Hand-over note after the visit

The customer sells radio-controlled cars under its own brand and has everything made under contract. It needs a mini digital steering servo with its horn fitted, 20,000 a year. Owners swap horns themselves, so the usual fittings must be kept.

**It must fit**
- Tray cut-out 35.5 × 15.5 mm, with a notch for the lead at the output end. Output axis on the centreline, 8.2 mm from the middle.
- Four 4 mm mounting holes on 42.4 × 7.4 mm.
- At most 23 mm below the tray, and 27 mm above it to the top of the ball joints.
- 25-tooth output spline, 5.9 mm across, with an M3 thread.
- Two 4.3 mm balls for the steering links, 14 mm out from the axis and 4 mm to each side. Other link positions out to at least 20 mm.
- Three-way JR plug, at least 200 mm from the body.

**It must do**
- Run from the receiver's 4.8 to 6 V and draw no more than 7 W.
- At 6 V: 0.45 N·m stalled and 545°/s running free. Hold 0.15 N·m for as long as the driver asks.
- Turn at least 50° each way for pulses of 1000 to 2000 µs. A wild pulse must not wreck it.
- No more than 1° of play at the horn.
- Weigh 33 g at most with horn and balls, without the lead.
- Run outdoors in dry, dusty weather.

**Looks**
- The brand's orange on the body, in a finish that doesn't rub off, and room on top for a 12 × 9 mm label.

Our shop and its suppliers cover sheet metal, extrusion, casting, plastics and metal moulding, machining, gear cutting down to module 0.3, heat treatment, finishing, electronics assembly, and catalogue motors, bearings and fasteners.

The designer's answer:

**What the steering links ask**

At 14 mm from the axis, 0.45 N·m is 32 N on a ball. The ball stands well above the body, so this force also tips the output shaft. The steady 0.15 N·m is about 1 kg at the ball. At 6 V, 545°/s is 91 rpm. The cut-out leaves room for a case of 35 × 15 mm, with 0.25 mm clear all round.

**A motor and a narrow window for the ratio**

The motor stands upright, parallel to the output. Lying down, it would need a crown or bevel stage. In 15 mm of width a 12 mm can leaves 1.5 mm of case on each side. I choose a coreless motor because a hollow copper cup starts and reverses faster than an iron armature. A brushless one would need a third half-bridge and rotor sensing on a very small board.

The winding has 5 Ω and gives 3.15 mN·m/A. With about 0.26 Ω in fuse, bridge, shunt and lead it stalls at 1.14 A, so it gives 3.59 mN·m. I estimate that the greased train passes 72%. The torque then needs a ratio of at least 0.45 / (0.00359 × 0.72) = 174. Running free at 100 mA the motor turns at (6 − 0.5) / 0.00315 = 1,746 rad/s, or 16,670 rpm, and the speed allows at most 16,670 / 91 = 183. I take 179.

**Four stages folded onto two shafts**

Three stages would need about 5.6 : 1 each. With an 8-tooth pinion at module 0.3, our finest, that means a 45-tooth wheel 13.8 mm across, and the gear cover is only 13.4 mm wide inside. So there are four stages: 8 : 37, 10 : 30, 8 : 32 and 13 : 42.

Set in a row, their centres add up to 27.1 mm, but only 25.7 mm lies between the output axis and the motor end of the case. So the first and third gears share one axis, and the second gear stands 6 mm beside it. That puts the second gear's shaft 0.75 mm from the motor's axis, nearly above the pinion. A small tower on the gear deck bridges the pinion and carries the shaft's lower bush, and the second wheel is a hat that fits over the tower. The price is an awkward step: the first gear goes down 2.1 mm beside its place and slides under the tower.

**Soft gears where it is fast, hard ones where it is slow**

At stall the first wheel's teeth carry about 3 N and the second's 9 N, so turned and hobbed brass will do, with a bronze first pinion. The third wheel carries 31 N, and the output gear 0.45 / 0.0063 = 71 N. I estimate flank pressures of 1,300 to 1,500 MPa there, so these teeth are hardened: 16MnCr5 for both slow pinions and the third wheel, stainless 420 for the output gear.

The second and third pinions are cut on their own shafts. Bored for a 1.2 mm pin, the second would keep only 0.4 mm of steel under its teeth. The first gear spins on the third pinion's long journal.

**An output shaft held at both ends**

The spline's pitch is 0.74 mm, against 0.94 mm for our finest hob. So the output gear is metal-injection-moulded with its spline, stop rib and shaft in one. A recess 1.5 mm deep in the wheel's top saves 0.5 g and leaves 0.9 mm of rim under the teeth. Its wheel teeth are then hobbed and its journals ground.

It runs in two ball bearings, 6 × 10 × 2.5 above and 4 × 9 × 4 below, 12.45 mm apart. At the 0.46 N·m that the motor can give, with a link pulling square to its ball, link and tooth forces together put up to 115 N on the upper one and under 80 N on the lower, against static ratings of about 220 N. At 55° of lock a link straight across the car would have a lever of only 4.8 mm. If a wheel jammed there, the upper bearing would take about 240 N, a little over its rating. Full lock is therefore 52°, where the lever is 14.6 × cos(52° + 16°) = 5.5 mm. A jammed wheel then puts 0.46 / 0.0055 = 84 N on the ball and about 210 N on the upper bearing. Only the outer rings are pressed in. The shaft slips through the inner rings, so fitting them puts no force across the balls.

The rib meets two blocks on the deck, which leave it 210° of travel. At stall that is 0.45 / 0.0053 = 85 N on 0.8 × 2.55 mm, or 42 MPa on the plastic. The controller uses only 104°, 52° each way for any pulse, and stays 53° clear of each stop. At 74° a ball would line up with a link straight across the car, which could then be overloaded.

**Four layers and four screws**

From below, the body is a bottom cover, a metal band, a gear deck and a gear cover. A steady 0.15 N·m takes a third of the stall current and makes 5 × 0.38² = 0.7 W in the winding. The motor is therefore bonded into an aluminium band, not a plastic one. The band has one section all the way up apart from the lead's notch and a small chamfer, so at 20,000 a year it is sawn from an extrusion and needs no casting die. Orange anodising gives the colour.

Deck and cover hold every gear centre. They are moulded in PBT-GF30, which takes up little water, round brass bushes. Two dowels align them: one in a round hole beside the output, the other in a slot with 0.15 mm each way for uneven shrinkage. The bottom cover holds no centres and is PA6-GF30. Four 1.7 × 21 screws pass up through everything and form threads in the gear cover, which also has the mounting ears.

**Reading the angle and guarding the winding**

A 220° potentiometer sits directly on the output shaft's flatted stub. Driven through gears it would add their play. A 12-bit converter resolves 220 / 4096 = 0.05°.

The board carries an H-bridge of 5 A MOSFETs and opens it above 1.15 A. A limit of 1.5 A would let a hard reversal take 9 W for a moment; the lower one makes reversals slightly slower. After 2 s of stall the board cuts the current to a third. By then 13 J have gone into 1.4 g of mostly copper rotor, about 25 K if none escapes.

A shorted bridge ignores that limit and could set the lead on fire, so a 1.5 A fast chip fuse sits in the board's supply. It carries 1.15 A, and such fuses blow within 5 s at twice their rating, here 3 A, which is what the plug is rated for. Its resistance of about 0.06 Ω costs 1% of the torque.

**Wires**

The three-wire lead passes a rubber grommet in the band. The bottom cover squeezes the grommet by 0.5 mm as strain relief. Three wires run to the potentiometer, with slack so that the board can be lifted for soldering, and two to the motor. No wire crosses a moving joint.

**The horn**

The horn is moulded PA6-GF30 with a 3.5 mm arm. It pushes onto the spline by thumb and is held by an M3 screw. Its six holes reach out to 22 mm.

**Putting it together**

1. Press wheels to pinions, and the bearings into deck and cover.
2. Load the deck: first gear, second gear, output gear, third gear, greased as they go in.
3. Close the cover. The deck's dowels engage before the gear journals reach their bushes.
4. From below, fit the potentiometer, the band and the motor with its pinion.
5. Solder the lead and the potentiometer's wires to the board, seat board and grommet, then solder the motor's wires.
6. Add the foam pad, bottom cover and screws, then label and horn.

For service, the same four screws free the bottom cover and, with the horn off, the gear cover. The metal band comes off only after unsoldering, since the board cannot pass through it.

**Check against the brief**

- Cut-out, output position, mounting holes, spline, thread and plug: met, with 35 × 15 mm in 35.5 × 15.5, the axis at 8.2 mm, 4 mm holes on 42.4 × 7.4 mm, 25 teeth at 5.9 mm, M3 and a three-way JR.
- Below the tray: met, 20.3 of 23 mm. Above it: met, 24.3 of 27 mm.
- Balls at 14 and ±4 mm, other holes to 22 mm: met.
- Lead: met, over 220 mm for the 200 asked.
- Supply of 4.8 to 6 V: met; the slow end still gives about 435°/s by calculation.
- Power: 6 × (1.15 + 0.01) = 6.96 W with the controller's 10 mA, since the current limit also holds in a hard reversal. Not shown: the margin is under 1%, so the limit's tolerance has to be worked out, then tested.
- Stall torque: 0.46 N·m calculated cold, but only about 0.42 once 2 s of stall have warmed the copper by 25 K. A winding of lower resistance, held to 1.15 A by the limit, must be found. To be tested with the fuse and the 1.15 A limit in place, as both draw on the small surplus; poor grease could bring even the cold figure down to about 0.40.
- Speed: 558°/s calculated at 100 mA. To be tested; it falls short if the train draws much over 120 mA.
- Steady 0.15 N·m: to be tested for temperature.
- Travel: 52° each way. To be tested, since the potentiometer's error could use up the 2° above the 50° asked. Wild pulses: to be tested. The controller stops at 52° for any pulse, 74 − 52 = 22° before a ball lines up with its link, but a wheel jammed there puts about 210 N on the upper bearing, too near its rating of about 220 N to rely on untried.
- Play: 0.6° estimated, to be tested.
- Mass: **missed**. The output gear is 5.4 g, the horn group 3.1 g and the rest 28 g, together 36.5 g. Module 0.3 in the fast stages makes the wheels larger than their loads need. A recessed third wheel and a thinner band have to be worked out; the buyer must be asked about what they can't save of the 3.5 g.
- Dry weather: met, as it asks for no water seal. Dust: open, since nothing seals the 0.15 mm gap round the shaft; a seal there must be designed and tested.
- Orange and label: met, anodised, and 14 × 10.2 mm for the 12 × 9 asked.
- 20,000 a year: the processes suit it; not costed.

Three more points stay open. A wheel jammed at full lock may still overload the upper bearing, even with the travel cut to 52°: a potentiometer error of 2° would bring the load to about 225 N. An upper bearing with a higher static rating is needed. The fuse is chosen by its ratings alone, and whether it blows before the lead overheats must be tried. And the gear centres depend on mould pins that must be trimmed after the first shots.

The lighter third wheel and band aren't in the model below yet. Its release waits for all three steps:

1. Short a bridge behind the fuse.
2. Measure the travel with both limits programmed, then try hard reversals, wild pulses and a wheel jammed at 52°. Test power, torque, speed, steady temperature, play and dust too.
3. Work out the lighter wheel and band, the winding, the current limit's tolerance, the upper bearing and the shaft seal, recalculate the mass and ask the buyer. What this changes is tested again.

design.py (build123d, millimetres) builds the pieces and their assembly, and ends with product, the parts list, where each made piece names the folder of its shop programs. Its other words: bodies: what moves as one, the first standing still; joins: how the copies of a body hold; joints: a tree, each at 0 in the pose drawn; stops: copies that meet at the end of a range; couples: gears, screws, belts and cables; cables: drawn only; order: each copy with the way it comes from, and how far; show: about six seconds of the product at work; part_of: the larger machine; yearly: how many are made in a year; spec: the ratings, loads, sizes and flows of such a product; drives: what moves each axis; tools: tool points with their payload; tolerances: datums, sizes and fits that matter, by piece. Part 1 of 2:

FILE: design.py
"""The case pieces share one origin, the middle of the base: x runs toward the lead, z along the output shaft."""

from collections import namedtuple
from math import acos, cos, pi, radians, sin, tan

from build123d import *


# Case
LENGTH, WIDTH, HEIGHT = 35, 15, 29.2
CORNER = 0.8
DRAFT = 0.5
BAND_Z, DECK_Z, COVER_Z = 4, 15.4, 18.3  # the three seams
SEAM = 0.15  # chamfer on both sides of the upper seam
SCREW_X, SCREW_Y = 15.4, 5.4
SCREW_SEAT, SCREW_HEAD_D, SCREW_HEAD_H = 1.1, 2.7, 1
SCREW_D, SCREW_L, SCREW_HOLE, SCREW_PILOT = 1.7, 21, 1.9, 1.4
POST_R = 1.9  # corner posts round the screws
PEG_D, PEG_H, PEG_PLAY = 1.2, 0.9, 0.1  # pegs that locate in the middle case
LEAD_IN = 0.3

# Gear train, four stages from the motor
# Teeth, journals and the first gear's bore are greased at assembly: 0.15 g of synthetic lithium grease with PTFE, NLGI 2.
Gear = namedtuple("Gear", "teeth shift topping thinning")  # profile shift and topping in modules, thinning in mm off each tooth
MODULE = 0.3
PINIONS = [Gear(8, 0.5, 0.12, 0.015), Gear(10, 0.5, 0.05, 0.015), Gear(8, 0.56, 0.14, 0.008), Gear(13, 0.7, 0.05, 0.006)]
WHEELS = [Gear(37, -0.5, 0, 0.015), Gear(30, -0.5, 0, 0.015), Gear(32, -0.56, 0, 0.008), Gear(42, -0.4, 0, 0.006)]
# Bushes and bearing seats stand on ground pins of the moulds, which are trimmed after the first shots; over these few millimetres PBT repeats within 0.015.
# Every mesh keeps a contact ratio of 1.1 with its plays and that scatter. Tooth gaps and plays add up to 0.6 degrees at the output.
CENTRES = [6.75, 6, 6, 8.34]
RATIOS = [wheel.teeth / pinion.teeth for pinion, wheel in zip(PINIONS, WHEELS)]  # 179 : 1 in all
OUTPUT_X = 8.2
MIDDLE_X = OUTPUT_X - CENTRES[3]
END_X = MIDDLE_X - CENTRES[2]
MOTOR_X = MIDDLE_X - CENTRES[0]
TRAVEL = 210  # between the stops
LEAN = -3

# Compound gears, first to third
# The second and third pinions are cut on their own shafts, which run in brass bushes. The first gear runs on the third's long journal.
WHEEL_W = [1, 1.2, 2.25]
PINION_L = [1.7, 2.5, 3.4]
WHEEL_BORE = [2.5, 2, 3]  # each wheel is pressed onto a round seat of its pinion, up to the ends of the teeth
MIDDLE_THRUST_D, END_THRUST_D, THRUST_L = 2.5, 1.9, 0.1  # smooth collars keep teeth and wheels off the thrust faces
HAT_D, HAT_H, HAT_ROOF, HAT_BORE, HAT_MOUTH, HAT_MOUTH_H = 6.8, 4.65, 2, 5.6, 6.4, 0.7  # the second wheel stands over the tower
MIDDLE_BORE, END_BORE = 1.5, 1.2  # of the bushes
JOURNAL_PLAY = 0.015  # ground journals in sized bores
MIDDLE_JOURNAL, END_JOURNAL = MIDDLE_BORE - JOURNAL_PLAY, END_BORE - JOURNAL_PLAY
FIRST_BORE = MIDDLE_BORE  # the sizing punch goes through it again once its wheel is on
END_PLAY = 0.2  # along each axis in all
PRESS, PLASTIC_PRESS, BEARING_SLIP = 0.015, 0.025, 0.004  # interference in metal and in plastics, and the output shaft's play in its inner rings
REAMED_PRESS = 0.02  # the second wheel's bore is only reamed
SEAT_D = [bore + grip for bore, grip in zip(WHEEL_BORE, (2 * PRESS, REAMED_PRESS, PRESS))]  # the first seat is turned, the others are ground
BUSH_D, BUSH_L, BUSH_PROUD = 3, 1.5, 0.2
BUSH_WAIST_D, BUSH_WAIST_Z, BUSH_WAIST_W = 2.5, 0.5, 0.5  # the groove that keys a bush into its moulding
BUSH_BOSS_R = 2.3
EDGE_BREAK, SMALL_LEAD_IN, JOURNAL_ROOT_R = 0.1, 0.15, 0.2
MOTOR_PINION_Z, MOTOR_PINION_L = 16.3, 1.8

# Gear deck
DECK_TOP = DECK_Z + BUSH_L - BUSH_PROUD
LIP_W, LIP_H, LIP_PLAY = 0.75, 0.8, 0.05
LENGTH_PLAY = 0.15  # deck and cover shrink apart: each way in the slot of the motor end's dowel, and at the lip's ends and corners
DOWEL_X, DOWEL_Y, DOWEL_D, DOWEL_H, DOWEL_PLAY, DOWEL_BOSS_R = 15.8, 2.9, 1.4, 2.6, 0.01, 1.4  # they enter the gear cover before the journals reach its bushes
TOWER_R, TOWER_UNDER, TOWER_BUSH_Z = 2.65, 18.3, 20.75  # the tower over the motor pinion carries the second gear
TOWER_FOOT_R, TOWER_FOOT_TOP, PLINTH_R, PLINTH_TOP = 3.05, 18.85, 3.9, 18.1
GEAR_ROOM = 0.2
FIRST_SLIDE = 2.1  # the first gear is lowered so far beside its place, and slid under the tower
BEARING_WALL, BEARING_FLOOR, BEARING_FLOOR_HOLE = 1.2, 0.8, 7.6
STOP_BLOCK_R, STOP_BLOCK_W = 4.9, 4
BOARD_POST_X, BOARD_POST_Y, BOARD_POST_D, BOARD_PEG_D, BOARD_PEG_PLAY = 0.3, 4.85, 2, 1, 0.1  # two long posts locate the control board

# Heights of the pinions' undersides, and of the faces of the cover's bushes
FIRST_Z = DECK_Z + BUSH_L + END_PLAY / 4
FIRST_SEAT_L = WHEEL_W[0] + THRUST_L / 2
THIRD_Z = FIRST_Z + FIRST_SEAT_L + PINION_L[0] + END_PLAY / 4 + THRUST_L
COVER_BUSH_Z = THIRD_Z + PINION_L[2] + WHEEL_W[2] + THRUST_L + END_PLAY / 2
SECOND_Z = COVER_BUSH_Z - END_PLAY / 2 - THRUST_L - PINION_L[1]

# Output shaft: metal-moulded in steel with its spline, since no hob here cuts so fine a serration
SPLINE_TEETH, SPLINE_D, SPLINE_ROOT, SPLINE_LAND = 25, 5.9, 5.3, 0.15  # the standard 25T servo spline
SPLINE_TOP, SPLINE_L = 33.4, 4.1
# Stalled against a ball stud, the bearings carry up to 115 and 80 N; their static ratings are about 220 N.
UPPER_BEARING, LOWER_BEARING = (6, 10, 2.5), (4, 9, 4)  # bore, outside and width of MR106 and 684ZZ, whose shields keep grease off the potentiometer
UPPER_Z, LOWER_Z, SHAFT_PLAY = 25.9, DECK_TOP - LOWER_BEARING[2], 0.1
OUTPUT_Z, OUTPUT_W = 19.95, 3.05
NECK_D, HEEL_D = 6.6, 4.8  # the shoulders for the inner rings
RECESS_D, RECESS_H = 9.8, 1.5  # lightens the wheel from above
STOP_R, STOP_W, STOP_Z = 5.7, 1.6, 17.1  # a rib under the wheel meets the deck's stop blocks
STUB_D, STUB_FLAT, STUB_Z, STUB_FLAT_L = 3, 2.4, 9.2, 3  # turns the potentiometer; its one flat puts the wiper at mid-track at neutral
HORN_SCREW_D, TAP_DRILL, TAP_DEPTH, DRILL_DEPTH, CORE_D, CORE_DEPTH = 3, 2.5, 5.5, 7, 2, 10

# Gear cover
EAR_TIP, EAR_Z, EAR_T = 24, 20.3, 2.4
MOUNT_X, MOUNT_Y, MOUNT_D, MOUNT_SLOT = 21.2, 3.7, 4, 2.1  # takes the standard mini servo grommet
SHOULDER = [(9, 27.7), (-3, 26.1), (-LENGTH / 2, 23.8)]  # where the shoulder starts to fall, turns and ends
CROWN_W, CROWN_TOP, CROWN_END, CROWN_FALL, CROWN_CORNER = 12.2, 29, -16, 3.9, 5
COLLAR_D, SHAFT_HOLE = 10.4, 6.3
COVER_WALL, ROOF, RELIEF_D, RELIEF_H = 0.8, 1, 7.6, 0.1  # the relief clears the upper bearing's inner ring
BLEND, ROOT_R, SHOULDER_R = 0.4, 0.3, 1.1
LABEL_L, LABEL_W, LABEL_T, LABEL_R, LABEL_X = 14, 10.2, 0.1, 1.2, -6

# Middle case
BAND_WALL, SEAT_PLAY, SEAT_MOUTH = 1.2, 0.04, 8
CHANNEL_MOUTH, DIE_R = 1.2, 0.4
LEDGE_X, LEDGE_R = 10.5, 0.8  # ribs that the board bears on
PEG_X, PEG_Y = SCREW_X - POST_R - PEG_D / 2 - PEG_PLAY, WIDTH / 2 - BAND_WALL - PEG_D / 2 - PEG_PLAY

# Bottom cover
BASE_CHAMFER, POCKET_R = 0.5, 2
DIMPLE_X, DIMPLE_D, DIMPLE_H, PIP_D = 15.1, 2.2, 0.4, 0.8
PANEL_X, PANEL_Y, PANEL_L, PANEL_W, PANEL_H = 4.8, 4.9, 14, 3, 0.1  # a sunk panel, left blank
BASE_FLOOR, BASE_WALL = 1.1, 1

# Motor, potentiometer and board
MOTOR_D, MOTOR_L, MOTOR_SHAFT, MOTOR_NOSE_D, MOTOR_NOSE_H, NOSE_PLAY, MOTOR_SHAFT_PLAY = 12, 14, 1, 4, 0.6, 0.02, 0.01
MOTOR_OHMS = 5
CAN_L, CAN_WALL, CAP_T = 12.8, 1, 1.2  # the can returns the magnet's flux
WINDING_T, WINDING_GAP, WINDING_TOP = 0.7, 0.2, -1.3
WINDING_R = MOTOR_D / 2 - CAN_WALL - WINDING_GAP
MAGNET_R = WINDING_R - WINDING_T - WINDING_GAP
TAG_X, TAG_Y = 2, 3.8
POT_D, POT_H, POT_TOP, POT_ROTOR_D, POT_ROTOR_PLAY, POT_GRIP = 9.5, 3.5, 11.7, 4.4, 0.06, 0.04
POT_EAR_R, POT_EAR_D, POT_EAR_Z, POT_EAR_T, POT_TURN = 6.3, 2.9, 8.7, 0.8, -20
POT_LUG_Y, POT_LUG_PITCH, POT_LUG_L = -3.8, 1.8, 1.4
POT_SCREW_D, POT_SCREW_L, POT_PILOT = 1.4, 4, 1.1
BOARD_T, BOARD_W, BOARD_X0, BOARD_X1, BOARD_TIP, BOARD_TONGUE, BOARD_R, BOARD_MOTOR_R = 0.8, 12.4, -1.2, 11.7, 15, 6.2, 0.6, 6.5
# All wires go through plated holes, and are soldered from the board's outer face
LEAD_PADS = [(12.9, y) for y in (-1.6, 0, 1.6)]  # ground, supply, signal
MOTOR_PADS = [(4.45, y) for y in (-3.45, 3.45)]
POT_PADS = [(x, 5.1) for x in (8.8, 7.1, 5.4)]  # ground, wiper, 3.3 V
POT_LOOP, POT_LOOP_Z = [(2.6, -1.6, -0.7, 0.7), (1.5, 1.4, 0, 1), (3.2, 4.5, 0.8, 0.55)], 6.9  # places and headings of the inner wires
MOTOR_BOW = (1.5, 5.2, 1.6)  # the motor's wires pass the foam strip here
PAD_L, PAD_W, PAD_T, PAD_R, PAD_X, PAD_BITE = 3, 5, 3, 0.5, 4.6, 0.3  # a self-adhesive foam strip presses the board against the middle case

# Lead
GROMMET_NECK, GROMMET_FLANGE, GROMMET_TIP = (5, 2.8), (6.4, 4.2), (4.5, 2.3)  # width and height
GROMMET_OUT, GROMMET_FLANGE_T = 5.2, 0.9
GROMMET_SQUEEZE = 0.5  # the bottom cover presses the neck onto the lead, as its strain relief
LEAD_Z = BAND_Z + GROMMET_NECK[1] / 2
WIRE_D, INNER_WIRE_D = 1.1, 0.6
PLUG_L, PLUG_W, PLUG_T, PLUG_PITCH = 15, 7.9, 2.6, 2.54  # the JR three-way servo socket
PLUG_GRIP_L, PLUG_LATCH, CONTACT_W, CONTACT_L = 5.5, 7, 1.6, 11
PLUG_AT, PLUG_HEADING, PLUG_RISE, PLUG_ROLL = (-28, 83.3, 3), 161, 38, 42
COIL = [(28, 8, 7.5), (34, 9, 7.5), (39, 12, 8), (44.5, 16, 7), (49, 19.5, 4), (47, 23.5, 1.5), (44.5, 29, 1.5), (43.5, 32.5, 4),
        (45.5, 37.5, 6), (50.5, 45.5, 4), (50, 52, 1.5), (47, 56.5, 3), (49.5, 60.5, 6), (53.5, 65.5, 3.5), (51, 70, 1.5), (48, 75, 3),
        (48.5, 80, 6), (51, 88, 4.5), (47.5, 91.5, 1.5), (41.5, 90, 2), (37, 94, 5.5), (33.5, 102, 5), (29.5, 103.5, 2), (25.5, 99.5, 2),
        (20.5, 98, 5), (16, 101.5, 5), (10, 100.5, 1.5), (3, 92, 2), (-5, 89, 5), (-11, 88.5, 5), (-15.5, 84, 4.8), (-19, 78, 2)]  # the middle wire

# Horn
HUB_D, HUB_Z, ARM_Z, ARM_T = 9.6, 29.8, 34.5, 3.5
HORN_HOLES = [(0, -22), (0, -17), (-4, -19), (4, -19), (-4, -14), (4, -14)]
STUDS = HORN_HOLES[4:]
HORN_HOLE_D, LOBE_R, LOBE_BLEND, HUB_BLEND = 2.7, 3.3, 1.2, 1.5
HORN_WEB, HORN_BORE, HORN_SCREW_HOLE = 1.8, 6.2, 3.2
SOCKET_GRIP = 0.01  # a side: a thumb pushes the horn onto the spline
BALL_D, BALL_Z, STUD_HEX, STUD_HEX_H, STUD_NECK, STUD_D, STUD_L = 4.3, 4.4, 5, 1.4, 2.4, 2.5, 6.4
NUT_AF, NUT_HEX_H, NUT_H = 5, 1.8, 3

FOOT = (Align.CENTER, Align.CENTER, Align.MIN)
HEAD = (Align.CENTER, Align.CENTER, Align.MAX)
CORNERS = [(sx, sy) for sx in (-1, 1) for sy in (-1, 1)]
SCREWS = [(sx * SCREW_X, sy * SCREW_Y) for sx, sy in CORNERS]
PEGS = [(sx * PEG_X, sy * PEG_Y) for sx, sy in CORNERS]
DOWELS = [(side * DOWEL_X, side * DOWEL_Y) for side in (-1, 1)]
BOARD_POSTS = [(BOARD_POST_X, side * BOARD_POST_Y) for side in (-1, 1)]
DECK_BUSH = Location((MIDDLE_X, 0, DECK_Z + BUSH_L), (180, 0, 0))
TOWER_BUSH = Location((END_X, 0, TOWER_BUSH_Z), (180, 0, 0))
POT_SCREWS = [(OUTPUT_X + side * POT_EAR_R * cos(radians(POT_TURN)), side * POT_EAR_R * sin(radians(POT_TURN))) for side in (1, -1)]


def level(z):
    return Plane.XY.offset(z)


def polar(radius, angle):
    return radius * cos(angle), radius * sin(angle)


def tip_d(gear):
    return MODULE * (gear.teeth + 2 + 2 * gear.shift - 2 * gear.topping)


def toothed(gear):
    """Involute teeth of 20 degrees, the first on +x."""
    teeth, pressure, pitch = gear.teeth, radians(20), MODULE * gear.teeth / 2
    base, root, tip = pitch * cos(pressure), pitch + MODULE * (gear.shift - 1.25), tip_d(gear) / 2
    thickness, foot = MODULE * (pi / 2 + 2 * gear.shift * tan(pressure)) - gear.thinning, max(base, root)

    def flank(radius, middle, side):
        roll = acos(min(base / radius, 1))
        return polar(radius, middle + side * (thickness / (2 * pitch) + tan(pressure) - pressure - tan(roll) + roll))

    with BuildSketch() as outline:
        with BuildLine():
            for k in range(teeth):
                middle, following = 2 * pi * k / teeth, 2 * pi * (k + 1) / teeth
                for side in (-1, 1):
                    ThreePointArc(*[flank(radius, middle, side) for radius in (foot, (foot + tip) / 2, tip)])
                    if root < foot:
                        Line(flank(root, middle, side), flank(foot, middle, side))
                RadiusArc(flank(tip, middle, -1), flank(tip, middle, 1), -tip)
                RadiusArc(flank(root, middle, 1), flank(root, following, -1), -root)
        make_face()
    return outline.sketch


def spline(grown=0.0):
    """The serrations of the output shaft or of a socket."""
    pitch, land = 2 * pi / SPLINE_TEETH, SPLINE_LAND / SPLINE_D
    tooth = [(SPLINE_ROOT, land - pitch / 2), (SPLINE_D, -land), (SPLINE_D, land), (SPLINE_ROOT, pitch / 2 - land)]
    with BuildSketch() as outline:
        Polygon(*[polar(d / 2 + grown, k * pitch + angle) for k in range(SPLINE_TEETH) for d, angle in tooth], align=None)
    return outline.sketch


def corner_pads(x, y, radius):
    """Four pads that fill the case's corners beyond x and y."""
    size = 10
    with BuildSketch() as pads:
        with GridLocations(2 * x + size, 2 * y + size, 2, 2):
            RectangleRounded(size, size, radius)
    return pads.sketch


def room(wall, inset=0.0, dowels=()):
    """The inside of the case between its walls, corner posts and dowel bosses."""
    post, boss = POST_R + inset, DOWEL_BOSS_R + inset
    with BuildSketch() as plan:
        Rectangle(LENGTH - 2 * (wall + inset), WIDTH - 2 * (wall + inset))
        add(corner_pads(SCREW_X - post, SCREW_Y - post, post), mode=Mode.SUBTRACT)
        for dowel in dowels:
            with Locations(dowel):
                Circle(boss, mode=Mode.SUBTRACT)
        fillet([v for v in plan.vertices() if abs(v.X) > LENGTH / 2 - wall - inset - 0.01 or abs(v.Y) > WIDTH / 2 - wall - inset - 0.01], LEAD_IN if inset else DIE_R)
    return plan.sketch


def turned(points):
    """The section of a round piece, from (radius, height) corners."""
    with BuildSketch(Plane.XZ) as section:
        with BuildLine():
            Polyline(*points, close=True)
        make_face()
    return section.sketch


def seat(d, depth, lead_in):
    """A flat-bottomed hole with a chamfered mouth, from z = 0 down."""
    with BuildPart() as hole:
        revolve(turned([(0, 0), (d / 2 + lead_in, 0), (d / 2, -lead_in), (d / 2, -depth), (0, -depth)]), Axis.Z)
    return hole.part


def make_bottom_cover():
    with BuildPart() as cover:
        with BuildSketch(level(BAND_Z)):
            RectangleRounded(LENGTH, WIDTH, CORNER)
        extrude(amount=-BAND_Z, taper=DRAFT)
        chamfer(cover.edges().group_by(Axis.Z)[0], BASE_CHAMFER)
        # Inside: low pads behind the screw pockets, and posts that bear on the middle case
        with BuildSketch(level(BAND_Z)):
            Rectangle(LENGTH - 2 * BASE_WALL, WIDTH - 2 * BASE_WALL)
            add(corner_pads(PEG_X - PEG_D / 2 - PEG_PLAY, SCREW_Y - POST_R, ROOF), mode=Mode.SUBTRACT)
        extrude(amount=BASE_FLOOR - BAND_Z, taper=DRAFT, mode=Mode.SUBTRACT)
        fillet([e for e in cover.edges(Select.LAST) if e.center().Z < BAND_Z - 0.1 and e.geom_type == GeomType.LINE and abs(e.tangent_at().Z) < 0.1], ROOT_R)
        with BuildSketch(level(BASE_FLOOR)):
            add(corner_pads(SCREW_X - POCKET_R - BASE_WALL, SCREW_Y - POCKET_R - BASE_WALL, POCKET_R + BASE_WALL))
            Rectangle(LENGTH - BASE_WALL, WIDTH - BASE_WALL, mode=Mode.INTERSECT)
        extrude(amount=BASE_WALL)
        with BuildSketch(level(BAND_Z)):
            with Locations(*PEGS):
                Circle(PEG_D / 2)
        extrude(amount=PEG_H)
        chamfer(cover.edges().group_by(Axis.Z)[-1], LEAD_IN)
        # Screw pockets, open at the corners
        extrude(corner_pads(SCREW_X - POCKET_R, SCREW_Y - POCKET_R, POCKET_R), SCREW_SEAT, mode=Mode.SUBTRACT)
        with Locations(*SCREWS):
            Cylinder(SCREW_HOLE / 2, BAND_Z, align=FOOT, mode=Mode.SUBTRACT)
        with Locations((DIMPLE_X, 0)):
            Cone(DIMPLE_D / 2, DIMPLE_D / 2 - DIMPLE_H, DIMPLE_H, align=FOOT, mode=Mode.SUBTRACT)
        with Locations((DIMPLE_X, 0, DIMPLE_H)):
            Cylinder(PIP_D / 2, DIMPLE_H / 2, align=HEAD)
        with BuildSketch():
            with Locations((PANEL_X, PANEL_Y)):
                RectangleRounded(PANEL_L, PANEL_W, ROOT_R)
        extrude(amount=PANEL_H, mode=Mode.SUBTRACT)
    return cover.part


def band_section(seat_d):
    """The extruded section: a motor seat that opens toward the end wall, four screw channels and two ledges."""
    with BuildSketch() as voids:
        add(room(BAND_WALL))
        with Locations((MOTOR_X, 0)):
            Circle(MOTOR_D / 2 + BAND_WALL, mode=Mode.SUBTRACT)
        with GridLocations(0, WIDTH - 2 * BAND_WALL, 1, 2), Locations((LEDGE_X, 0)):
            Circle(LEDGE_R, mode=Mode.SUBTRACT)
        with Locations((MOTOR_X, 0)):
            Circle(seat_d / 2)
            Rectangle(MOTOR_D / 2 + 2 * BAND_WALL, SEAT_MOUTH, align=(Align.MAX, Align.CENTER))
        fillet([v for v in voids.vertices() if -PEG_X < v.X < PEG_X and abs(v.Y) > 1], DIE_R)
        for sx, sy in CORNERS:
            with Locations((sx * SCREW_X, sy * SCREW_Y)):
                Circle(SCREW_HOLE / 2)
                Rectangle(POST_R + DIE_R, CHANNEL_MOUTH, rotation=-sy * (90 + 45 * sx), align=(Align.MIN, Align.CENTER))
    with BuildSketch() as section:
        RectangleRounded(LENGTH, WIDTH, CORNER)
        add(voids.sketch, mode=Mode.SUBTRACT)
    return section.sketch


def make_middle_case():
    with BuildPart() as case:
        with BuildSketch(level(BAND_Z)):
            add(band_section(MOTOR_D + SEAT_PLAY))
        extrude(amount=DECK_Z - BAND_Z)
        with Locations((MOTOR_X, 0, BAND_Z)):
            Cone((MOTOR_D + SEAT_PLAY) / 2 + LEAD_IN, (MOTOR_D + SEAT_PLAY) / 2, LEAD_IN, align=FOOT, mode=Mode.SUBTRACT)
        with Locations((LENGTH / 2, 0, BAND_Z)):
            Box(3 * BAND_WALL, *GROMMET_NECK, align=FOOT, mode=Mode.SUBTRACT)
    return case.part


def first_wheel_room(slide=0.0):
    """What the first wheel sweeps, in its place or on its way there."""
    with BuildSketch() as swept:
        with Locations((MIDDLE_X + slide, 0)):
            Circle(tip_d(WHEELS[0]) / 2 + GEAR_ROOM)
    return swept.sketch


def tower_plan():
    with BuildSketch() as plan:
        with Locations((END_X, 0)):
            Circle(TOWER_R)
        with Locations((END_X + BUSH_BOSS_R, 0)):
            Rectangle(TOWER_R, WIDTH, align=(Align.MIN, Align.CENTER), mode=Mode.SUBTRACT)
    return plan.sketch


def tower_room():
    """What the motor's nose, its pinion and the first wheel need under the tower."""
    with BuildPart() as hollow:
        with BuildSketch(level(DECK_Z)):
            add(first_wheel_room())
            add(tower_plan(), mode=Mode.INTERSECT)
            with Locations((MOTOR_X, 0)):
                Circle(tip_d(PINIONS[0]) / 2 + GEAR_ROOM)
        extrude(amount=TOWER_UNDER - DECK_Z)
        with Locations(Plane((MOTOR_X, 0, DECK_Z), z_dir=(0, 0, -1))):
            add(seat(MOTOR_NOSE_D + NOSE_PLAY, MOTOR_NOSE_H + EDGE_BREAK, SMALL_LEAD_IN))
    return hollow.part


def lower_seat():
    return Pos(OUTPUT_X, 0, DECK_TOP) * seat(LOWER_BEARING[1] - PLASTIC_PRESS, LOWER_BEARING[2], LEAD_IN)


def make_gear_deck():
    """Only its rim is seen."""
    cup_z, ear_z, post = LOWER_Z - BEARING_FLOOR, POT_EAR_Z + POT_EAR_T, POST_R + LENGTH_PLAY
    with BuildPart() as deck:
        with BuildSketch(level(DECK_Z)):
            RectangleRounded(LENGTH, WIDTH, CORNER)
        extrude(amount=COVER_Z - DECK_Z)
        chamfer(deck.edges().group_by(Axis.Z)[-1], SEAM)
        # The lip that pilots the gear cover, and the floor within it
        with BuildSketch(level(COVER_Z)) as lip:
            Rectangle(LENGTH - 2 * (COVER_WALL + LENGTH_PLAY), WIDTH - 2 * (COVER_WALL + LIP_PLAY))
            add(corner_pads(SCREW_X - post, SCREW_Y - post, post), mode=Mode.SUBTRACT)
            fillet(lip.vertices().group_by(lambda v: abs(v.X))[-1] + lip.vertices().group_by(lambda v: abs(v.Y))[-1], DIE_R)
            with Locations(*DOWELS):
                Circle(DOWEL_BOSS_R + LENGTH_PLAY, mode=Mode.SUBTRACT)
        extrude(amount=LIP_H)
        chamfer(deck.edges().group_by(Axis.Z)[-1], LEAD_IN)
        with BuildSketch(level(DECK_TOP)):
            add(room(COVER_WALL + LIP_PLAY, LIP_W, DOWELS))
        extrude(amount=COVER_Z + LIP_H - DECK_TOP, mode=Mode.SUBTRACT)
        fillet(deck.edges(Select.LAST).group_by(Axis.Z)[0], GEAR_ROOM)
        with Locations(*[(x, y, COVER_Z) for x, y in DOWELS]):
            Cylinder((DOWEL_D - DOWEL_PLAY) / 2, DOWEL_H, align=FOOT)
        chamfer(deck.edges().group_by(Axis.Z)[-1], LEAD_IN)
        # Underside: pegs for the middle case, the lower bearing's cup, the potentiometer's bosses and the board's posts
        with Locations(*[(x, y, DECK_Z) for x, y in PEGS]):
            Cylinder(PEG_D / 2, PEG_H, align=HEAD)
        chamfer(deck.edges().group_by(Axis.Z)[0], LEAD_IN)
        with BuildSketch(level(DECK_Z)):
            with Locations((OUTPUT_X, 0)):
                Circle(LOWER_BEARING[1] / 2 + BEARING_WALL)
        extrude(amount=cup_z - DECK_Z, taper=DRAFT)
        with BuildSketch(level(DECK_Z)):
            with Locations(*POT_SCREWS):
                Circle(POT_EAR_D / 2)
        extrude(amount=ear_z - DECK_Z, taper=DRAFT)
        with Locations(*[Plane((x, y, ear_z), z_dir=(0, 0, -1)) for x, y in POT_SCREWS]):
            add(seat(POT_PILOT, POT_SCREW_L - POT_EAR_T + 0.5, SMALL_LEAD_IN), mode=Mode.SUBTRACT)
        with BuildSketch(level(DECK_Z)):
            with Locations(*BOARD_POSTS):
                Circle(BOARD_POST_D / 2)
        extrude(amount=BAND_Z + GEAR_ROOM - DECK_Z, taper=DRAFT)
        with Locations(*[(x, y, BAND_Z + GEAR_ROOM) for x, y in BOARD_POSTS]):
            Cylinder(BOARD_PEG_D / 2, GEAR_ROOM + BOARD_T + LEAD_IN, align=HEAD)
        chamfer(deck.edges().group_by(Axis.Z)[0], LEAD_IN)
        # The tower, open toward the first wheel, and the room of both moulded-in bushes
        for radius, top in ((PLINTH_R, PLINTH_TOP), (TOWER_FOOT_R, TOWER_FOOT_TOP)):
            with BuildSketch(level(DECK_TOP)):
                with Locations((END_X, 0)):
                    Circle(radius)
                add(first_wheel_room(), mode=Mode.SUBTRACT)
            extrude(amount=top - DECK_TOP)
        with BuildSketch(level(DECK_TOP)):
            add(tower_plan())
        extrude(amount=TOWER_BUSH_Z - BUSH_PROUD - DECK_TOP)
        add(tower_room(), mode=Mode.SUBTRACT)
        with Locations(DECK_BUSH, TOWER_BUSH):
            add(bush_body(), mode=Mode.SUBTRACT)
        # The two stop blocks, which lean on the rim
        with BuildSketch(level(DECK_TOP)):
            for side, edge in ((1, Align.MIN), (-1, Align.MAX)):
                with Locations(Pos(OUTPUT_X, 0) * Rot(0, 0, side * TRAVEL / 2) * Pos(STOP_BLOCK_R, side * STOP_W / 2)):
                    Rectangle(WIDTH / 2, STOP_BLOCK_W, align=(Align.MIN, edge))
            add(first_wheel_room(FIRST_SLIDE - GEAR_ROOM / 2), mode=Mode.SUBTRACT)
            Rectangle(LENGTH, WIDTH - 2 * (COVER_WALL + LIP_PLAY + LEAD_IN + EDGE_BREAK), mode=Mode.INTERSECT)
        extrude(amount=OUTPUT_Z - LEAD_IN - DECK_TOP)
        # The lower bearing's seat; its outer ring stands on the cup's floor
        add(lower_seat(), mode=Mode.SUBTRACT)
        with Locations((OUTPUT_X, 0, cup_z)):
            Cylinder(BEARING_FLOOR_HOLE / 2, BEARING_FLOOR, align=FOOT, mode=Mode.SUBTRACT)
        with Locations(*[(x, y, DECK_Z) for x, y in SCREWS]):
            Cylinder(SCREW_HOLE / 2, COVER_Z - DECK_Z, align=FOOT, mode=Mode.SUBTRACT)
    return deck.part


def under_shoulder(drop=0.0):
    """The cover from the side, up to its falling shoulder."""
    start, turn, end = [(x, z - drop) for x, z in SHOULDER]
    with BuildSketch(Plane.XZ) as side:
        with BuildLine():
            Polyline(end, (end[0] - 1, end[1]), (end[0] - 1, 0), (LENGTH, 0), (LENGTH, start[1]), start)
            fall = TangentArc(start, turn, tangent=(-1, 0))
            TangentArc(turn, end, tangent=fall % 1)
        make_face()
    return side.sketch


def crown(inset=0.0):
    """The raised top: round about the output, curving down at the motor end."""
    half, end, top = CROWN_W / 2 - inset, CROWN_END + inset, CROWN_TOP - inset
    with BuildPart() as body:
        with BuildSketch(level(EAR_Z + EAR_T)) as plan:
            with Locations((end, 0)):
                Rectangle(OUTPUT_X - end, 2 * half + 0.1, align=(Align.MIN, Align.CENTER))
            fillet(plan.vertices().group_by(Axis.X)[0], CROWN_CORNER - inset)
            with Locations((OUTPUT_X, 0)):
                Circle(half + 0.05)
        extrude(amount=HEIGHT - EAR_Z - EAR_T, taper=DRAFT)
        with BuildSketch(Plane.XZ) as side:
            with Locations((end + EDGE_BREAK, top)):
                Rectangle(LENGTH, HEIGHT, align=(Align.MIN, Align.MAX))
            fillet(side.vertices().group_by(Axis.X)[0].sort_by(Axis.Y)[-1], CROWN_FALL - inset)
        extrude(amount=WIDTH, both=True, mode=Mode.INTERSECT)
    return body.part


def cover_room():
    """The gear room inside the cover"""
    with BuildPart() as hollow:
        with BuildSketch(level(COVER_Z)):
            Rectangle(LENGTH - 2 * COVER_WALL, WIDTH - 2 * COVER_WALL)
        extrude(amount=UPPER_Z - COVER_Z, taper=DRAFT)
        with BuildSketch(level(UPPER_Z)):
            lean = (UPPER_Z - COVER_Z) * tan(radians(DRAFT))
            add(corner_pads(SCREW_X - POST_R - lean, SCREW_Y - POST_R - lean, POST_R + lean))
        extrude(amount=COVER_Z - UPPER_Z, taper=DRAFT, mode=Mode.SUBTRACT)
        with Locations(*[(x, y, COVER_Z) for x, y in DOWELS]):
            Cone(DOWEL_BOSS_R, DOWEL_BOSS_R + lean, UPPER_Z - COVER_Z, align=FOOT, mode=Mode.SUBTRACT)
        extrude(under_shoulder(ROOF), WIDTH, both=True, mode=Mode.INTERSECT)
    with BuildPart() as attic:
        add(crown(ROOF))
        with BuildSketch(level(UPPER_Z)):
            with Locations((OUTPUT_X, 0)):
                Circle(UPPER_BEARING[1] / 2 + ROOF)
                Rectangle(LENGTH, WIDTH, align=(Align.MIN, Align.CENTER))
            with Locations((MIDDLE_X, 0), (END_X, 0)):
                Circle(BUSH_BOSS_R)
            with Locations((END_X, 0)):
                Rectangle(OUTPUT_X - END_X, ROOF, align=(Align.MIN, Align.CENTER))
        extrude(amount=HEIGHT - UPPER_Z, mode=Mode.SUBTRACT)
    return hollow.part + attic.part


def dowel_slot():
    """Takes the dowel at the motor end; it points along x, at the round hole beside the output."""
    with BuildPart() as slot:
        with BuildSketch():
            SlotCenterToCenter(2 * LENGTH_PLAY, DOWEL_D)
        extrude(amount=DOWEL_H + LEAD_IN)
        with BuildSketch():
            SlotCenterToCenter(2 * LENGTH_PLAY, DOWEL_D + 2 * SMALL_LEAD_IN)
        extrude(amount=SMALL_LEAD_IN, taper=45)
    return slot.part


def make_gear_cover():
    with BuildPart() as cover:
        with BuildSketch(level(EAR_Z)) as plan:
            RectangleRounded(LENGTH, WIDTH, CORNER)
        extrude(amount=HEIGHT - EAR_Z, taper=DRAFT)
        extrude(plan.sketch, COVER_Z - EAR_Z)
        extrude(under_shoulder(), WIDTH, both=True, mode=Mode.INTERSECT)
        fillet([e for e in cover.edges() if e.bounding_box().min.Z > EAR_Z + EAR_T and not (e.geom_type == GeomType.LINE and abs(e.center().Y) < 0.1 and abs(e.center().X) < SCREW_X)], BLEND)
        chamfer(cover.edges().group_by(Axis.Z)[0], SEAM)
        with BuildSketch(Plane.XZ):
            with Locations((LENGTH / 2, SHOULDER[0][1])):
                Rectangle(2 * SHOULDER_R, 2 * SHOULDER_R)
                with Locations((-SHOULDER_R, -SHOULDER_R)):
                    Circle(SHOULDER_R, mode=Mode.SUBTRACT)
        extrude(amount=WIDTH, both=True, mode=Mode.SUBTRACT)
        # The crown, blended into the shoulder
        body, raised = cover.part, crown()
        raised = raised.fillet(BLEND, [e for e in raised.edges() if abs(e.center().Y) > 0.1 or e.center().X > OUTPUT_X if e.bounding_box().min.Z > EAR_Z + EAR_T + 0.1])
        add(raised)
        fillet(new_edges(body, raised, combined=cover.part), BLEND)
        with Locations((OUTPUT_X, 0, CROWN_TOP)):
            Cone(COLLAR_D / 2 + HEIGHT - CROWN_TOP, COLLAR_D / 2, HEIGHT - CROWN_TOP, align=FOOT)
        # Mounting ears
        with BuildSketch(level(EAR_Z)):
            RectangleRounded(2 * EAR_TIP, WIDTH, CORNER)
        extrude(amount=EAR_T, taper=DRAFT)
        for side in (-1, 1):
            with BuildSketch(Plane.XZ):
                with Locations((side * (LENGTH / 2 - EDGE_BREAK / 2), EAR_Z + EAR_T)):
                    Rectangle(2 * ROOT_R, 2 * ROOT_R)
                    with Locations((side * ROOT_R, ROOT_R)):
                        Circle(ROOT_R, mode=Mode.SUBTRACT)
            extrude(amount=WIDTH / 2 - CORNER, both=True)
        with BuildSketch(level(EAR_Z)):
            with GridLocations(2 * MOUNT_X, 2 * MOUNT_Y, 2, 2):
                Circle(MOUNT_D / 2)
            with GridLocations(2 * EAR_TIP, 2 * MOUNT_Y, 2, 2):
                Rectangle(2 * (EAR_TIP - MOUNT_X), MOUNT_SLOT)
        extrude(amount=EAR_T, mode=Mode.SUBTRACT)
        # Gear room, bearing seat, the room of the moulded-in bushes, dowel holes and screw pilots
        add(cover_room(), mode=Mode.SUBTRACT)
        with Locations(Plane((OUTPUT_X, 0, UPPER_Z), z_dir=(0, 0, -1))):
            add(seat(UPPER_BEARING[1] - PLASTIC_PRESS, UPPER_BEARING[2], LEAD_IN), mode=Mode.SUBTRACT)
            CounterBoreHole(SHAFT_HOLE / 2, RELIEF_D / 2, UPPER_BEARING[2] + RELIEF_H, HEIGHT - UPPER_Z)
        with Locations((MIDDLE_X, 0, COVER_BUSH_Z), (END_X, 0, COVER_BUSH_Z)):
            add(bush_body(), mode=Mode.SUBTRACT)
        with Locations(Plane((*DOWELS[1], COVER_Z), z_dir=(0, 0, -1))):
            add(seat(DOWEL_D, DOWEL_H + LEAD_IN, SMALL_LEAD_IN), mode=Mode.SUBTRACT)
        with Locations(Plane((*DOWELS[0], COVER_Z), x_dir=(*DOWELS[1], 0), z_dir=(0, 0, 1))):
            add(dowel_slot(), mode=Mode.SUBTRACT)
        for x, y in SCREWS:
            with Locations(Plane((x, y, COVER_Z), z_dir=(0, 0, -1))):
                add(seat(SCREW_PILOT, (UPPER_Z if x > 0 else SCREW_SEAT + SCREW_L + 0.6) - COVER_Z, LEAD_IN), mode=Mode.SUBTRACT)
    return cover.part


def make_label():
    with BuildPart() as label:
        with BuildSketch():
            RectangleRounded(LABEL_L, LABEL_W, LABEL_R)
        extrude(amount=LABEL_T)
    return label.part


def shaft_side(steps):
    """The (radius, height) corners of a stepped shaft; a step is (diameter, from, to, lead-in below, lead-in above)."""
    corners = []
    for d, start, end, below, above in steps:
        corners += [(d / 2 - below, start), (d / 2, start + below)] if below else [(d / 2, start)]
        corners += [(d / 2, end - above), (d / 2 - above, end)] if above else [(d / 2, end)]
    return corners


def shaft_section(steps):
    side = shaft_side(steps)
    return turned([(0, side[0][1]), *side, (0, side[-1][1])])


def stop_rib():
    with BuildPart() as rib:
        with BuildSketch():
            Rectangle(STOP_R, STOP_W, align=(Align.MIN, Align.CENTER))
        extrude(amount=STOP_Z - OUTPUT_Z)
    return rib.part


OUTPUT_SHAFT = [(d, start - OUTPUT_Z, end - OUTPUT_Z, below, above) for d, start, end, below, above in (
    (STUB_D, STUB_Z, LOWER_Z - LEAD_IN, LEAD_IN, 0), (LOWER_BEARING[0] - BEARING_SLIP, LOWER_Z - LEAD_IN, DECK_TOP, LEAD_IN, 0), (HEEL_D, DECK_TOP, OUTPUT_Z, 0, 0),
    (NECK_D, OUTPUT_Z, UPPER_Z - SHAFT_PLAY, 0, 0), (UPPER_BEARING[0] - BEARING_SLIP, UPPER_Z - SHAFT_PLAY, SPLINE_TOP - SPLINE_L, 0, LEAD_IN))]


def stub_flat():
    """What the flat takes off the stub."""
    return Rot(0, 0, POT_TURN) * Pos(0, STUB_FLAT - STUB_D / 2, STUB_Z - OUTPUT_Z) * Box(2 * STUB_D, STUB_D, STUB_FLAT_L, align=(Align.CENTER, Align.MIN, Align.MIN))


def spline_lead_in():
    rim, top = SPLINE_D / 2, SPLINE_TOP - OUTPUT_Z
    return turned([(rim - LEAD_IN, top), (rim + LEAD_IN, top), (rim + LEAD_IN, top - 2 * LEAD_IN)])


def make_output_gear():
    """Final wheel, stop rib, both journals, spline and the potentiometer's stub in one; z = 0 is the wheel's underside."""
    top = SPLINE_TOP - OUTPUT_Z
    with BuildPart() as gear:
        extrude(toothed(WHEELS[3]), OUTPUT_W)
        with Locations((0, 0, OUTPUT_W)):
            Cylinder(RECESS_D / 2, RECESS_H, align=HEAD, mode=Mode.SUBTRACT)
        revolve(shaft_section(OUTPUT_SHAFT), Axis.Z)
        add(stop_rib())
        add(stub_flat(), mode=Mode.SUBTRACT)
        with BuildSketch(level(top - SPLINE_L)):
            add(spline())
        extrude(amount=SPLINE_L)
        revolve(spline_lead_in(), Axis.Z, mode=Mode.SUBTRACT)
        with Locations((0, 0, top)):
            add(seat(HORN_SCREW_D, TAP_DEPTH, EDGE_BREAK), mode=Mode.SUBTRACT)
            CounterBoreHole(CORE_D / 2, TAP_DRILL / 2, DRILL_DEPTH, CORE_DEPTH)
    return gear.part


def make_motor_pinion():
    """Its top goes onto the shaft first; the punch stops on the shaft's end."""
    with BuildPart() as pinion:
        extrude(toothed(PINIONS[0]), MOTOR_PINION_L)
        with Locations((0, 0, MOTOR_PINION_L)):
            add(seat(MOTOR_SHAFT - PRESS, MOTOR_PINION_L, SMALL_LEAD_IN), mode=Mode.SUBTRACT)
    return pinion.part


def make_first_pinion():
    """z = 0 is the end of the wheel's seat."""
    length = FIRST_SEAT_L + PINION_L[0]
    with BuildPart() as pinion:
        Cylinder(SEAT_D[0] / 2, FIRST_SEAT_L, align=FOOT)
        chamfer(pinion.edges().group_by(Axis.Z)[0], EDGE_BREAK)
        with BuildSketch(level(FIRST_SEAT_L)):
            add(toothed(PINIONS[1]))
        extrude(amount=PINION_L[0])
        with Locations((0, 0, length)):
            add(seat(FIRST_BORE, length, JOURNAL_ROOT_R), mode=Mode.SUBTRACT)
    return pinion.part


def pinion_shaft(gear, below, above):
    """A pinion cut on its shaft, with the steps below and above it; z = 0 is the lower end of its teeth."""
    with BuildPart() as pinion:
        extrude(toothed(PINIONS[gear + 1]), PINION_L[gear])
        for steps in (below, above):
            revolve(shaft_section(steps), Axis.Z)
    return pinion.part


SECOND_SHOULDER, THIRD_SHOULDER = TOWER_BUSH_Z + END_PLAY / 2 - SECOND_Z, PINION_L[2] + WHEEL_W[2] + THRUST_L
JOURNAL_L = BUSH_L - END_PLAY / 4
SECOND_SHAFT = ([(END_JOURNAL, SECOND_SHOULDER - JOURNAL_L, SECOND_SHOULDER, SMALL_LEAD_IN, 0), (SEAT_D[1], SECOND_SHOULDER, 0, EDGE_BREAK, 0)],
                [(END_THRUST_D, PINION_L[1], PINION_L[1] + THRUST_L, 0, 0), (END_JOURNAL, PINION_L[1] + THRUST_L, PINION_L[1] + THRUST_L + JOURNAL_L, 0, SMALL_LEAD_IN)])
THIRD_SHAFT = ([(MIDDLE_JOURNAL, DECK_Z + END_PLAY - THIRD_Z, -THRUST_L, SMALL_LEAD_IN, 0), (MIDDLE_THRUST_D, -THRUST_L, 0, 0, 0)],
               [(SEAT_D[2], PINION_L[2], THIRD_SHOULDER, 0, SMALL_LEAD_IN), (MIDDLE_JOURNAL, THIRD_SHOULDER, THIRD_SHOULDER + JOURNAL_L, 0, SMALL_LEAD_IN)])


def make_second_pinion():
    return pinion_shaft(1, *SECOND_SHAFT)


def make_third_pinion():
    with BuildPart() as pinion:
        add(pinion_shaft(2, *THIRD_SHAFT))
        # The long journal bends at its root
        fillet(pinion.edges().filter_by(GeomType.CIRCLE).filter_by_position(Axis.Z, -1.1 * THRUST_L, -0.9 * THRUST_L).sort_by(SortBy.RADIUS)[0], JOURNAL_ROOT_R)
    return pinion.part


def wheel_of(gear):
    """The pinion's seat enters from the top."""
    with BuildPart() as wheel:
        extrude(toothed(WHEELS[gear]), WHEEL_W[gear])
        with Locations((0, 0, WHEEL_W[gear])):
            add(seat(WHEEL_BORE[gear], WHEEL_W[gear], SMALL_LEAD_IN), mode=Mode.SUBTRACT)
    return wheel.part


def make_first_wheel():
    return wheel_of(0)


def make_second_wheel():
    with BuildPart() as wheel:
        extrude(toothed(WHEELS[1]), WHEEL_W[1])
        Cylinder(HAT_D / 2, HAT_H, align=FOOT)
        Cylinder(HAT_MOUTH / 2, HAT_MOUTH_H, align=FOOT, mode=Mode.SUBTRACT)
        Cylinder(HAT_BORE / 2, HAT_H - HAT_ROOF, align=FOOT, mode=Mode.SUBTRACT)
        with Locations((0, 0, HAT_H)):
            add(seat(WHEEL_BORE[1], HAT_ROOF, SMALL_LEAD_IN), mode=Mode.SUBTRACT)
    return wheel.part


def make_third_wheel():
    return wheel_of(2)


def bush_body():
    """z = 0 is the face that the gear runs on."""
    with BuildPart() as body:
        Cylinder(BUSH_D / 2, BUSH_L, align=FOOT)
        with BuildSketch(level(BUSH_WAIST_Z)):
            Circle(BUSH_D)
            Circle(BUSH_WAIST_D / 2, mode=Mode.SUBTRACT)
        extrude(amount=BUSH_WAIST_W, mode=Mode.SUBTRACT)
    return body.part


def bush_for(bore):
    with BuildPart() as bush:
        add(bush_body())
        with Locations(Plane.XY.rotated((180, 0, 0))):
            add(seat(bore, BUSH_L, SMALL_LEAD_IN), mode=Mode.SUBTRACT)
    return bush.part


def make_middle_bush():
    return bush_for(MIDDLE_BORE)


def make_end_bush():
    return bush_for(END_BORE)


def hub_blend():
    """Runs from the horn's hub into the underside of its arm."""
    with BuildPart() as blend:
        with BuildSketch(Plane.XZ.rotated((0, 0, 180))):
            with Locations((HUB_D / 2 - EDGE_BREAK / 2, 0)):
                Rectangle(HUB_BLEND, HUB_BLEND, align=(Align.MIN, Align.MAX))
                with Locations((HUB_BLEND, -HUB_BLEND)):
                    Circle(HUB_BLEND, mode=Mode.SUBTRACT)
        revolve(axis=Axis.Z, revolution_arc=180)
        with BuildSketch():
            Rectangle(HUB_D - EDGE_BREAK, 2 * HUB_D)
        extrude(amount=-HUB_BLEND, taper=DRAFT, mode=Mode.INTERSECT)
    return blend.part


def make_horn():
    """z = 0 is the arm's underside; the arm points to -y."""
    with BuildPart() as horn:
        with BuildSketch() as plan:
            Circle(HUB_D / 2)
            Rectangle(HUB_D, -HORN_HOLES[2][1], align=(Align.CENTER, Align.MAX))
            with Locations(HORN_HOLES[0], *HORN_HOLES[2:]):
                Circle(LOBE_R)
            fillet([v for v in plan.vertices() if v.Y < -HUB_D and len([e for e in plan.edges() if e.distance_to(v) < 1e-4]) == 2], LOBE_BLEND)
        extrude(amount=ARM_T, taper=DRAFT)
        fillet(horn.edges().group_by(Axis.Z)[-1], BLEND)
        with BuildSketch():
            Circle(HUB_D / 2)
        extrude(amount=HUB_Z - ARM_Z, taper=DRAFT)
        add(hub_blend())
        with BuildSketch(level(ARM_T)):
            with Locations(*HORN_HOLES):
                Circle(HORN_HOLE_D / 2)
        extrude(amount=-ARM_T, taper=DRAFT, mode=Mode.SUBTRACT)
        # Socket for the 25-tooth spline, and the screw's seat
        with BuildSketch(level(HUB_Z - ARM_Z)):
            add(spline(-SOCKET_GRIP))
        extrude(amount=SPLINE_TOP - HUB_Z, mode=Mode.SUBTRACT)
        with Locations((0, 0, HUB_Z - ARM_Z)):
            Cone(SPLINE_D / 2 + EDGE_BREAK, SPLINE_ROOT / 2 - EDGE_BREAK, 0.5, align=FOOT, mode=Mode.SUBTRACT)
        with Locations((0, 0, ARM_T)):
            CounterBoreHole(HORN_SCREW_HOLE / 2, HORN_BORE / 2, ARM_Z + ARM_T - SPLINE_TOP - HORN_WEB)
    return horn.part


def lead_way():
    with BuildPart() as way_through:
        with BuildSketch(Plane.YZ.offset(GROMMET_OUT)):
            SlotOverall(3 * WIRE_D, WIRE_D)
        extrude(amount=-GROMMET_OUT - BAND_WALL - GROMMET_FLANGE_T, taper=-DRAFT)
    return way_through.part


def make_grommet():
    """Along x, from the case's outer face."""
    with BuildPart() as grommet:
        with BuildSketch(Plane.YZ):
            Rectangle(GROMMET_NECK[0], GROMMET_NECK[1] + GROMMET_SQUEEZE)
        extrude(amount=-BAND_WALL)
        for start in (0, -BAND_WALL - GROMMET_FLANGE_T):
            with BuildSketch(Plane.YZ.offset(start)):
                RectangleRounded(*GROMMET_FLANGE, BLEND)
            extrude(amount=GROMMET_FLANGE_T)
        with BuildSketch(Plane.YZ.offset(GROMMET_FLANGE_T)):
            RectangleRounded(GROMMET_NECK[0] + 0.2, GROMMET_NECK[1] + 0.3, BLEND)
        with BuildSketch(Plane.YZ.offset(GROMMET_OUT)):
            RectangleRounded(*GROMMET_TIP, BLEND)
        loft()
        add(lead_way(), mode=Mode.SUBTRACT)
    return grommet.part


def board_outline():
    with BuildSketch() as outline:
        with Locations((BOARD_X0, 0)):
            Rectangle(BOARD_X1 - BOARD_X0, BOARD_W, align=(Align.MIN, Align.CENTER))
            Rectangle(BOARD_TIP - BOARD_X0, BOARD_TONGUE, align=(Align.MIN, Align.CENTER))
        with Locations((MOTOR_X, 0)):
            Circle(BOARD_MOTOR_R, mode=Mode.SUBTRACT)
        fillet(outline.vertices().filter_by(lambda v: abs(v.Y) > 1), BOARD_R)
    return outline.sketch


def make_control_board():
    with BuildPart() as board:
        extrude(board_outline(), BOARD_T)
        with Locations(*BOARD_POSTS):
            Hole((BOARD_PEG_D + BOARD_PEG_PLAY) / 2)
    return board.part


def make_board_pad():
    with BuildPart() as pad:
        with BuildSketch():
            RectangleRounded(PAD_L, PAD_W, PAD_R)
        extrude(amount=PAD_T)
    return pad.part

# Bought parts


def make_motor_can():
    """Can, bearing tube and magnet; z = 0 is the front face."""
    outside, inside, shaft = MOTOR_D / 2, MOTOR_D / 2 - CAN_WALL, (MOTOR_SHAFT + MOTOR_SHAFT_PLAY) / 2
    with BuildPart() as can:
        revolve(turned([(shaft, MOTOR_NOSE_H), (MOTOR_NOSE_D / 2 - LEAD_IN, MOTOR_NOSE_H), (MOTOR_NOSE_D / 2, MOTOR_NOSE_H - LEAD_IN), (MOTOR_NOSE_D / 2, 0),
                        (outside - LEAD_IN, 0), (outside, -LEAD_IN), (outside, -CAN_L), (inside, -CAN_L), (inside, -CAN_WALL), (1.5, -CAN_WALL),
                        (1.5, -1.4), (MAGNET_R, -1.4), (MAGNET_R, -9.2), (shaft, -9.2), (shaft, -7.7), (1, -7.7), (1, -1), (shaft, -1)]), Axis.Z)
    return can.part


def make_motor_cap():
    """End cap with the brush holders and two solder tags; it leaves the shaft's rear end bare, for the anvil when the pinion is pressed on."""
    with BuildPart() as cap:
        with Locations((0, 0, -CAN_L)):
            Cylinder(MOTOR_D / 2 - CAN_WALL, CAP_T, align=FOOT)
            Cylinder(2.5, MOTOR_L - CAN_L, align=HEAD)
            with Locations((TAG_X, -TAG_Y), (TAG_X, TAG_Y)):
                Box(1.2, 0.3, 1.1, align=HEAD)
        with Locations((0, 0, CAP_T - CAN_L)):
            CounterBoreHole(MOTOR_SHAFT / 2 + GEAR_ROOM, 2, 1.8)
        with Locations((0, -1.5, -CAN_L), (0, 1.5, -CAN_L)):
            Box(3, 1, 0.8, align=FOOT)
    return cap.part


def make_motor_rotor():
    """Shaft, coil cup, disc and commutator."""
    shaft, top, inside = MOTOR_SHAFT / 2, MOTOR_PINION_Z + MOTOR_PINION_L - DECK_Z, WINDING_R - WINDING_T
    with BuildPart() as rotor:
        revolve(turned([(0, top), (shaft - EDGE_BREAK, top), (shaft, top - EDGE_BREAK), (shaft, -9.3), (1.2, -9.3), (1.2, -9.8), (inside, -9.8), (inside, WINDING_TOP),
                        (WINDING_R, WINDING_TOP), (WINDING_R, -10.8), (0.95, -10.8), (0.95, -13.3), (shaft, -13.3), (shaft, -MOTOR_L), (0, -MOTOR_L)]), Axis.Z)
    return rotor.part


def make_pot_body():
    """z = 0 is its top."""
    with BuildPart() as body:
        Cylinder(POT_D / 2, POT_H, align=HEAD)
        with BuildSketch(level(POT_EAR_Z - POT_TOP)):
            SlotCenterToCenter(2 * POT_EAR_R, POT_EAR_D)
            with GridLocations(2 * POT_EAR_R, 0, 2, 1):
                Circle(POT_SCREW_D / 2 + EDGE_BREAK, mode=Mode.SUBTRACT)
        extrude(amount=POT_EAR_T)
        with Locations((0, POT_LUG_Y, -POT_H)):
            with GridLocations(POT_LUG_PITCH, 0, 3, 1):
                Box(0.9, 0.3, POT_LUG_L, align=HEAD)
        CounterBoreHole(STUB_D / 2 + GEAR_ROOM, (POT_ROTOR_D + POT_ROTOR_PLAY) / 2, POT_H - 0.6)
    return body.part


def make_pot_rotor():
    """Its D-shaped hole grips the output gear's stub."""
    length = POT_H - 0.65
    with BuildPart() as rotor:
        Cylinder(POT_ROTOR_D / 2, length, align=HEAD)
        with BuildSketch():
            Circle((STUB_D - POT_GRIP) / 2)
            with Locations((0, STUB_FLAT - (STUB_D + POT_GRIP) / 2)):
                Rectangle(STUB_D, STUB_D, align=(Align.CENTER, Align.MIN), mode=Mode.SUBTRACT)
        extrude(amount=-length, mode=Mode.SUBTRACT)
        chamfer(rotor.faces().sort_by(Axis.Z)[-1].inner_wires()[0].edges(), LEAD_IN)
    return rotor.part


def inner_ring(bore, outside, width):
    r0, r1, c = bore / 2, bore / 2 + (outside - bore) / 8, 0.15
    with BuildPart() as ring:
        revolve(turned([(r0 + c, 0), (r1, 0), (r1, width), (r0 + c, width), (r0, width - c), (r0, c)]), Axis.Z)
    return ring.part


def outer_ring(bore, outside, width):
    """With its balls and cage as one band"""
    r0, r1, r2, c = bore / 2 + (outside - bore) / 8 + 0.02, outside / 2 - (outside - bore) / 8, outside / 2, 0.15
    with BuildPart() as ring:
        revolve(turned([(r0, 0.3), (r1, 0.3), (r1, 0), (r2 - c, 0), (r2, c), (r2, width - c), (r2 - c, width), (r1, width), (r1, width - 0.3), (r0, width - 0.3)]), Axis.Z)
    return ring.part


def cross_screw(d, length, head_d, head_h, point):
    """Pan head with a cross recess; z = 0 is under the head."""
    with BuildPart() as screw:
        Cylinder(head_d / 2, head_h, align=FOOT)
        fillet(screw.edges().group_by(Axis.Z)[-1], head_h / 2)
        revolve(turned([(0, 0), (d / 2, 0), (d / 2, point - length), (d / 2 - min(point, 0.39 * d), -length), (0, -length)]), Axis.Z)
        for plane in (Plane.XZ, Plane.YZ):
            with BuildSketch(plane):
                with Locations((0, head_h)):
                    Trapezoid(0.6 * head_d, 0.7 * head_h, 55, rotation=180, align=(Align.CENTER, Align.MIN))
            extrude(amount=0.07 * head_d, both=True, mode=Mode.SUBTRACT)
    return screw.part


def make_ball_stud():
    with BuildPart() as stud:
        with BuildSketch():
            RegularPolygon(STUD_HEX / 2, 6, major_radius=False)
        extrude(amount=STUD_HEX_H)
        Cylinder(STUD_NECK / 2, BALL_Z, align=FOOT)
        with Locations((0, 0, BALL_Z)):
            Sphere(BALL_D / 2)
        Cylinder(STUD_D / 2, STUD_L, align=HEAD)
        chamfer(stud.edges().group_by(Axis.Z)[0], LEAD_IN)
    return stud.part


def make_lock_nut():
    with BuildPart() as nut:
        with BuildSketch():
            RegularPolygon(NUT_AF / 2, 6, major_radius=False)
        extrude(amount=NUT_HEX_H)
        across = NUT_AF / 2
        revolve(turned([(0, 0), (across, 0), (across + 0.5, 0.3), (across + 0.5, NUT_HEX_H - 0.3), (across, NUT_HEX_H), (0, NUT_HEX_H)]), Axis.Z, mode=Mode.INTERSECT)
        Cylinder(across - EDGE_BREAK, NUT_H, align=FOOT)
        fillet(nut.edges().group_by(Axis.Z)[-1], 0.5)
        with Locations((0, 0, NUT_H)):
            CounterBoreHole(STUD_D / 2, STUD_D / 2 + 0.4, 0.3)
    return nut.part


def make_plug_housing():
    """Along x from the end where the wires enter."""
    with BuildPart() as housing:
        with BuildSketch(Plane.YZ) as key:
            Rectangle(PLUG_W, PLUG_T)
            chamfer(key.vertices().group_by(Axis.Y)[0], 0.6)
        extrude(amount=PLUG_L)
        Box(PLUG_GRIP_L, PLUG_W + 0.5, PLUG_T, align=(Align.MIN, Align.CENTER, Align.CENTER))
        with BuildSketch(Plane.YZ):
            with GridLocations(PLUG_PITCH, 0, 3, 1):
                Rectangle(CONTACT_W, CONTACT_W)
        extrude(amount=PLUG_L - 1, mode=Mode.SUBTRACT)
        with BuildSketch(Plane.YZ.offset(PLUG_L)):
            with GridLocations(PLUG_PITCH, 0, 3, 1):
                Rectangle(1.5, 1.5)
        extrude(amount=-1, taper=18, mode=Mode.SUBTRACT)
        with Locations((PLUG_LATCH, 0, PLUG_T / 2)):
            Box(1.4, 2 * PLUG_W, 1.4, mode=Mode.SUBTRACT)
    return housing.part


def make_plug_contact():
    with BuildPart() as contact:
        with BuildSketch(Plane.YZ):
            Rectangle(CONTACT_W, CONTACT_W)
            Circle(WIRE_D / 2, mode=Mode.SUBTRACT)
        extrude(amount=CONTACT_L)
    return contact.part


# Places

LIE = Location((0, 0, WIDTH / 2), (-90, 0, 0))
PLUG = Pos(PLUG_AT) * Rot(0, 0, PLUG_HEADING) * Rot(0, -PLUG_RISE, 0) * Rot(PLUG_ROLL, 0, 0)
FLIP = Rot(180, 0, 0)


def at(x, y, z, turn=0):
    return LIE * Pos(x, y, z) * Rot(0, 0, turn)


def spot(x, y, z):
    return list(at(x, y, z).position)


def way(x, y, z):
    return list((at(x, y, z).position - LIE.position).normalized())


def meshed(wheel_turn, toward, stage):
    """How a pinion stands that lies in the direction toward from its wheel."""
    return toward + 180 + 180 / PINIONS[stage].teeth + (toward - wheel_turn) * RATIOS[stage]


THIRD_TURN = meshed(LEAN, 180, 3)
SECOND_TURN = meshed(THIRD_TURN, 180, 2)
FIRST_TURN = meshed(SECOND_TURN, 0, 1)
MOTOR_TURN = meshed(FIRST_TURN, 180, 0)
HORN = at(OUTPUT_X, 0, ARM_Z, LEAN)
POT = at(OUTPUT_X, 0, POT_TOP, POT_TURN)
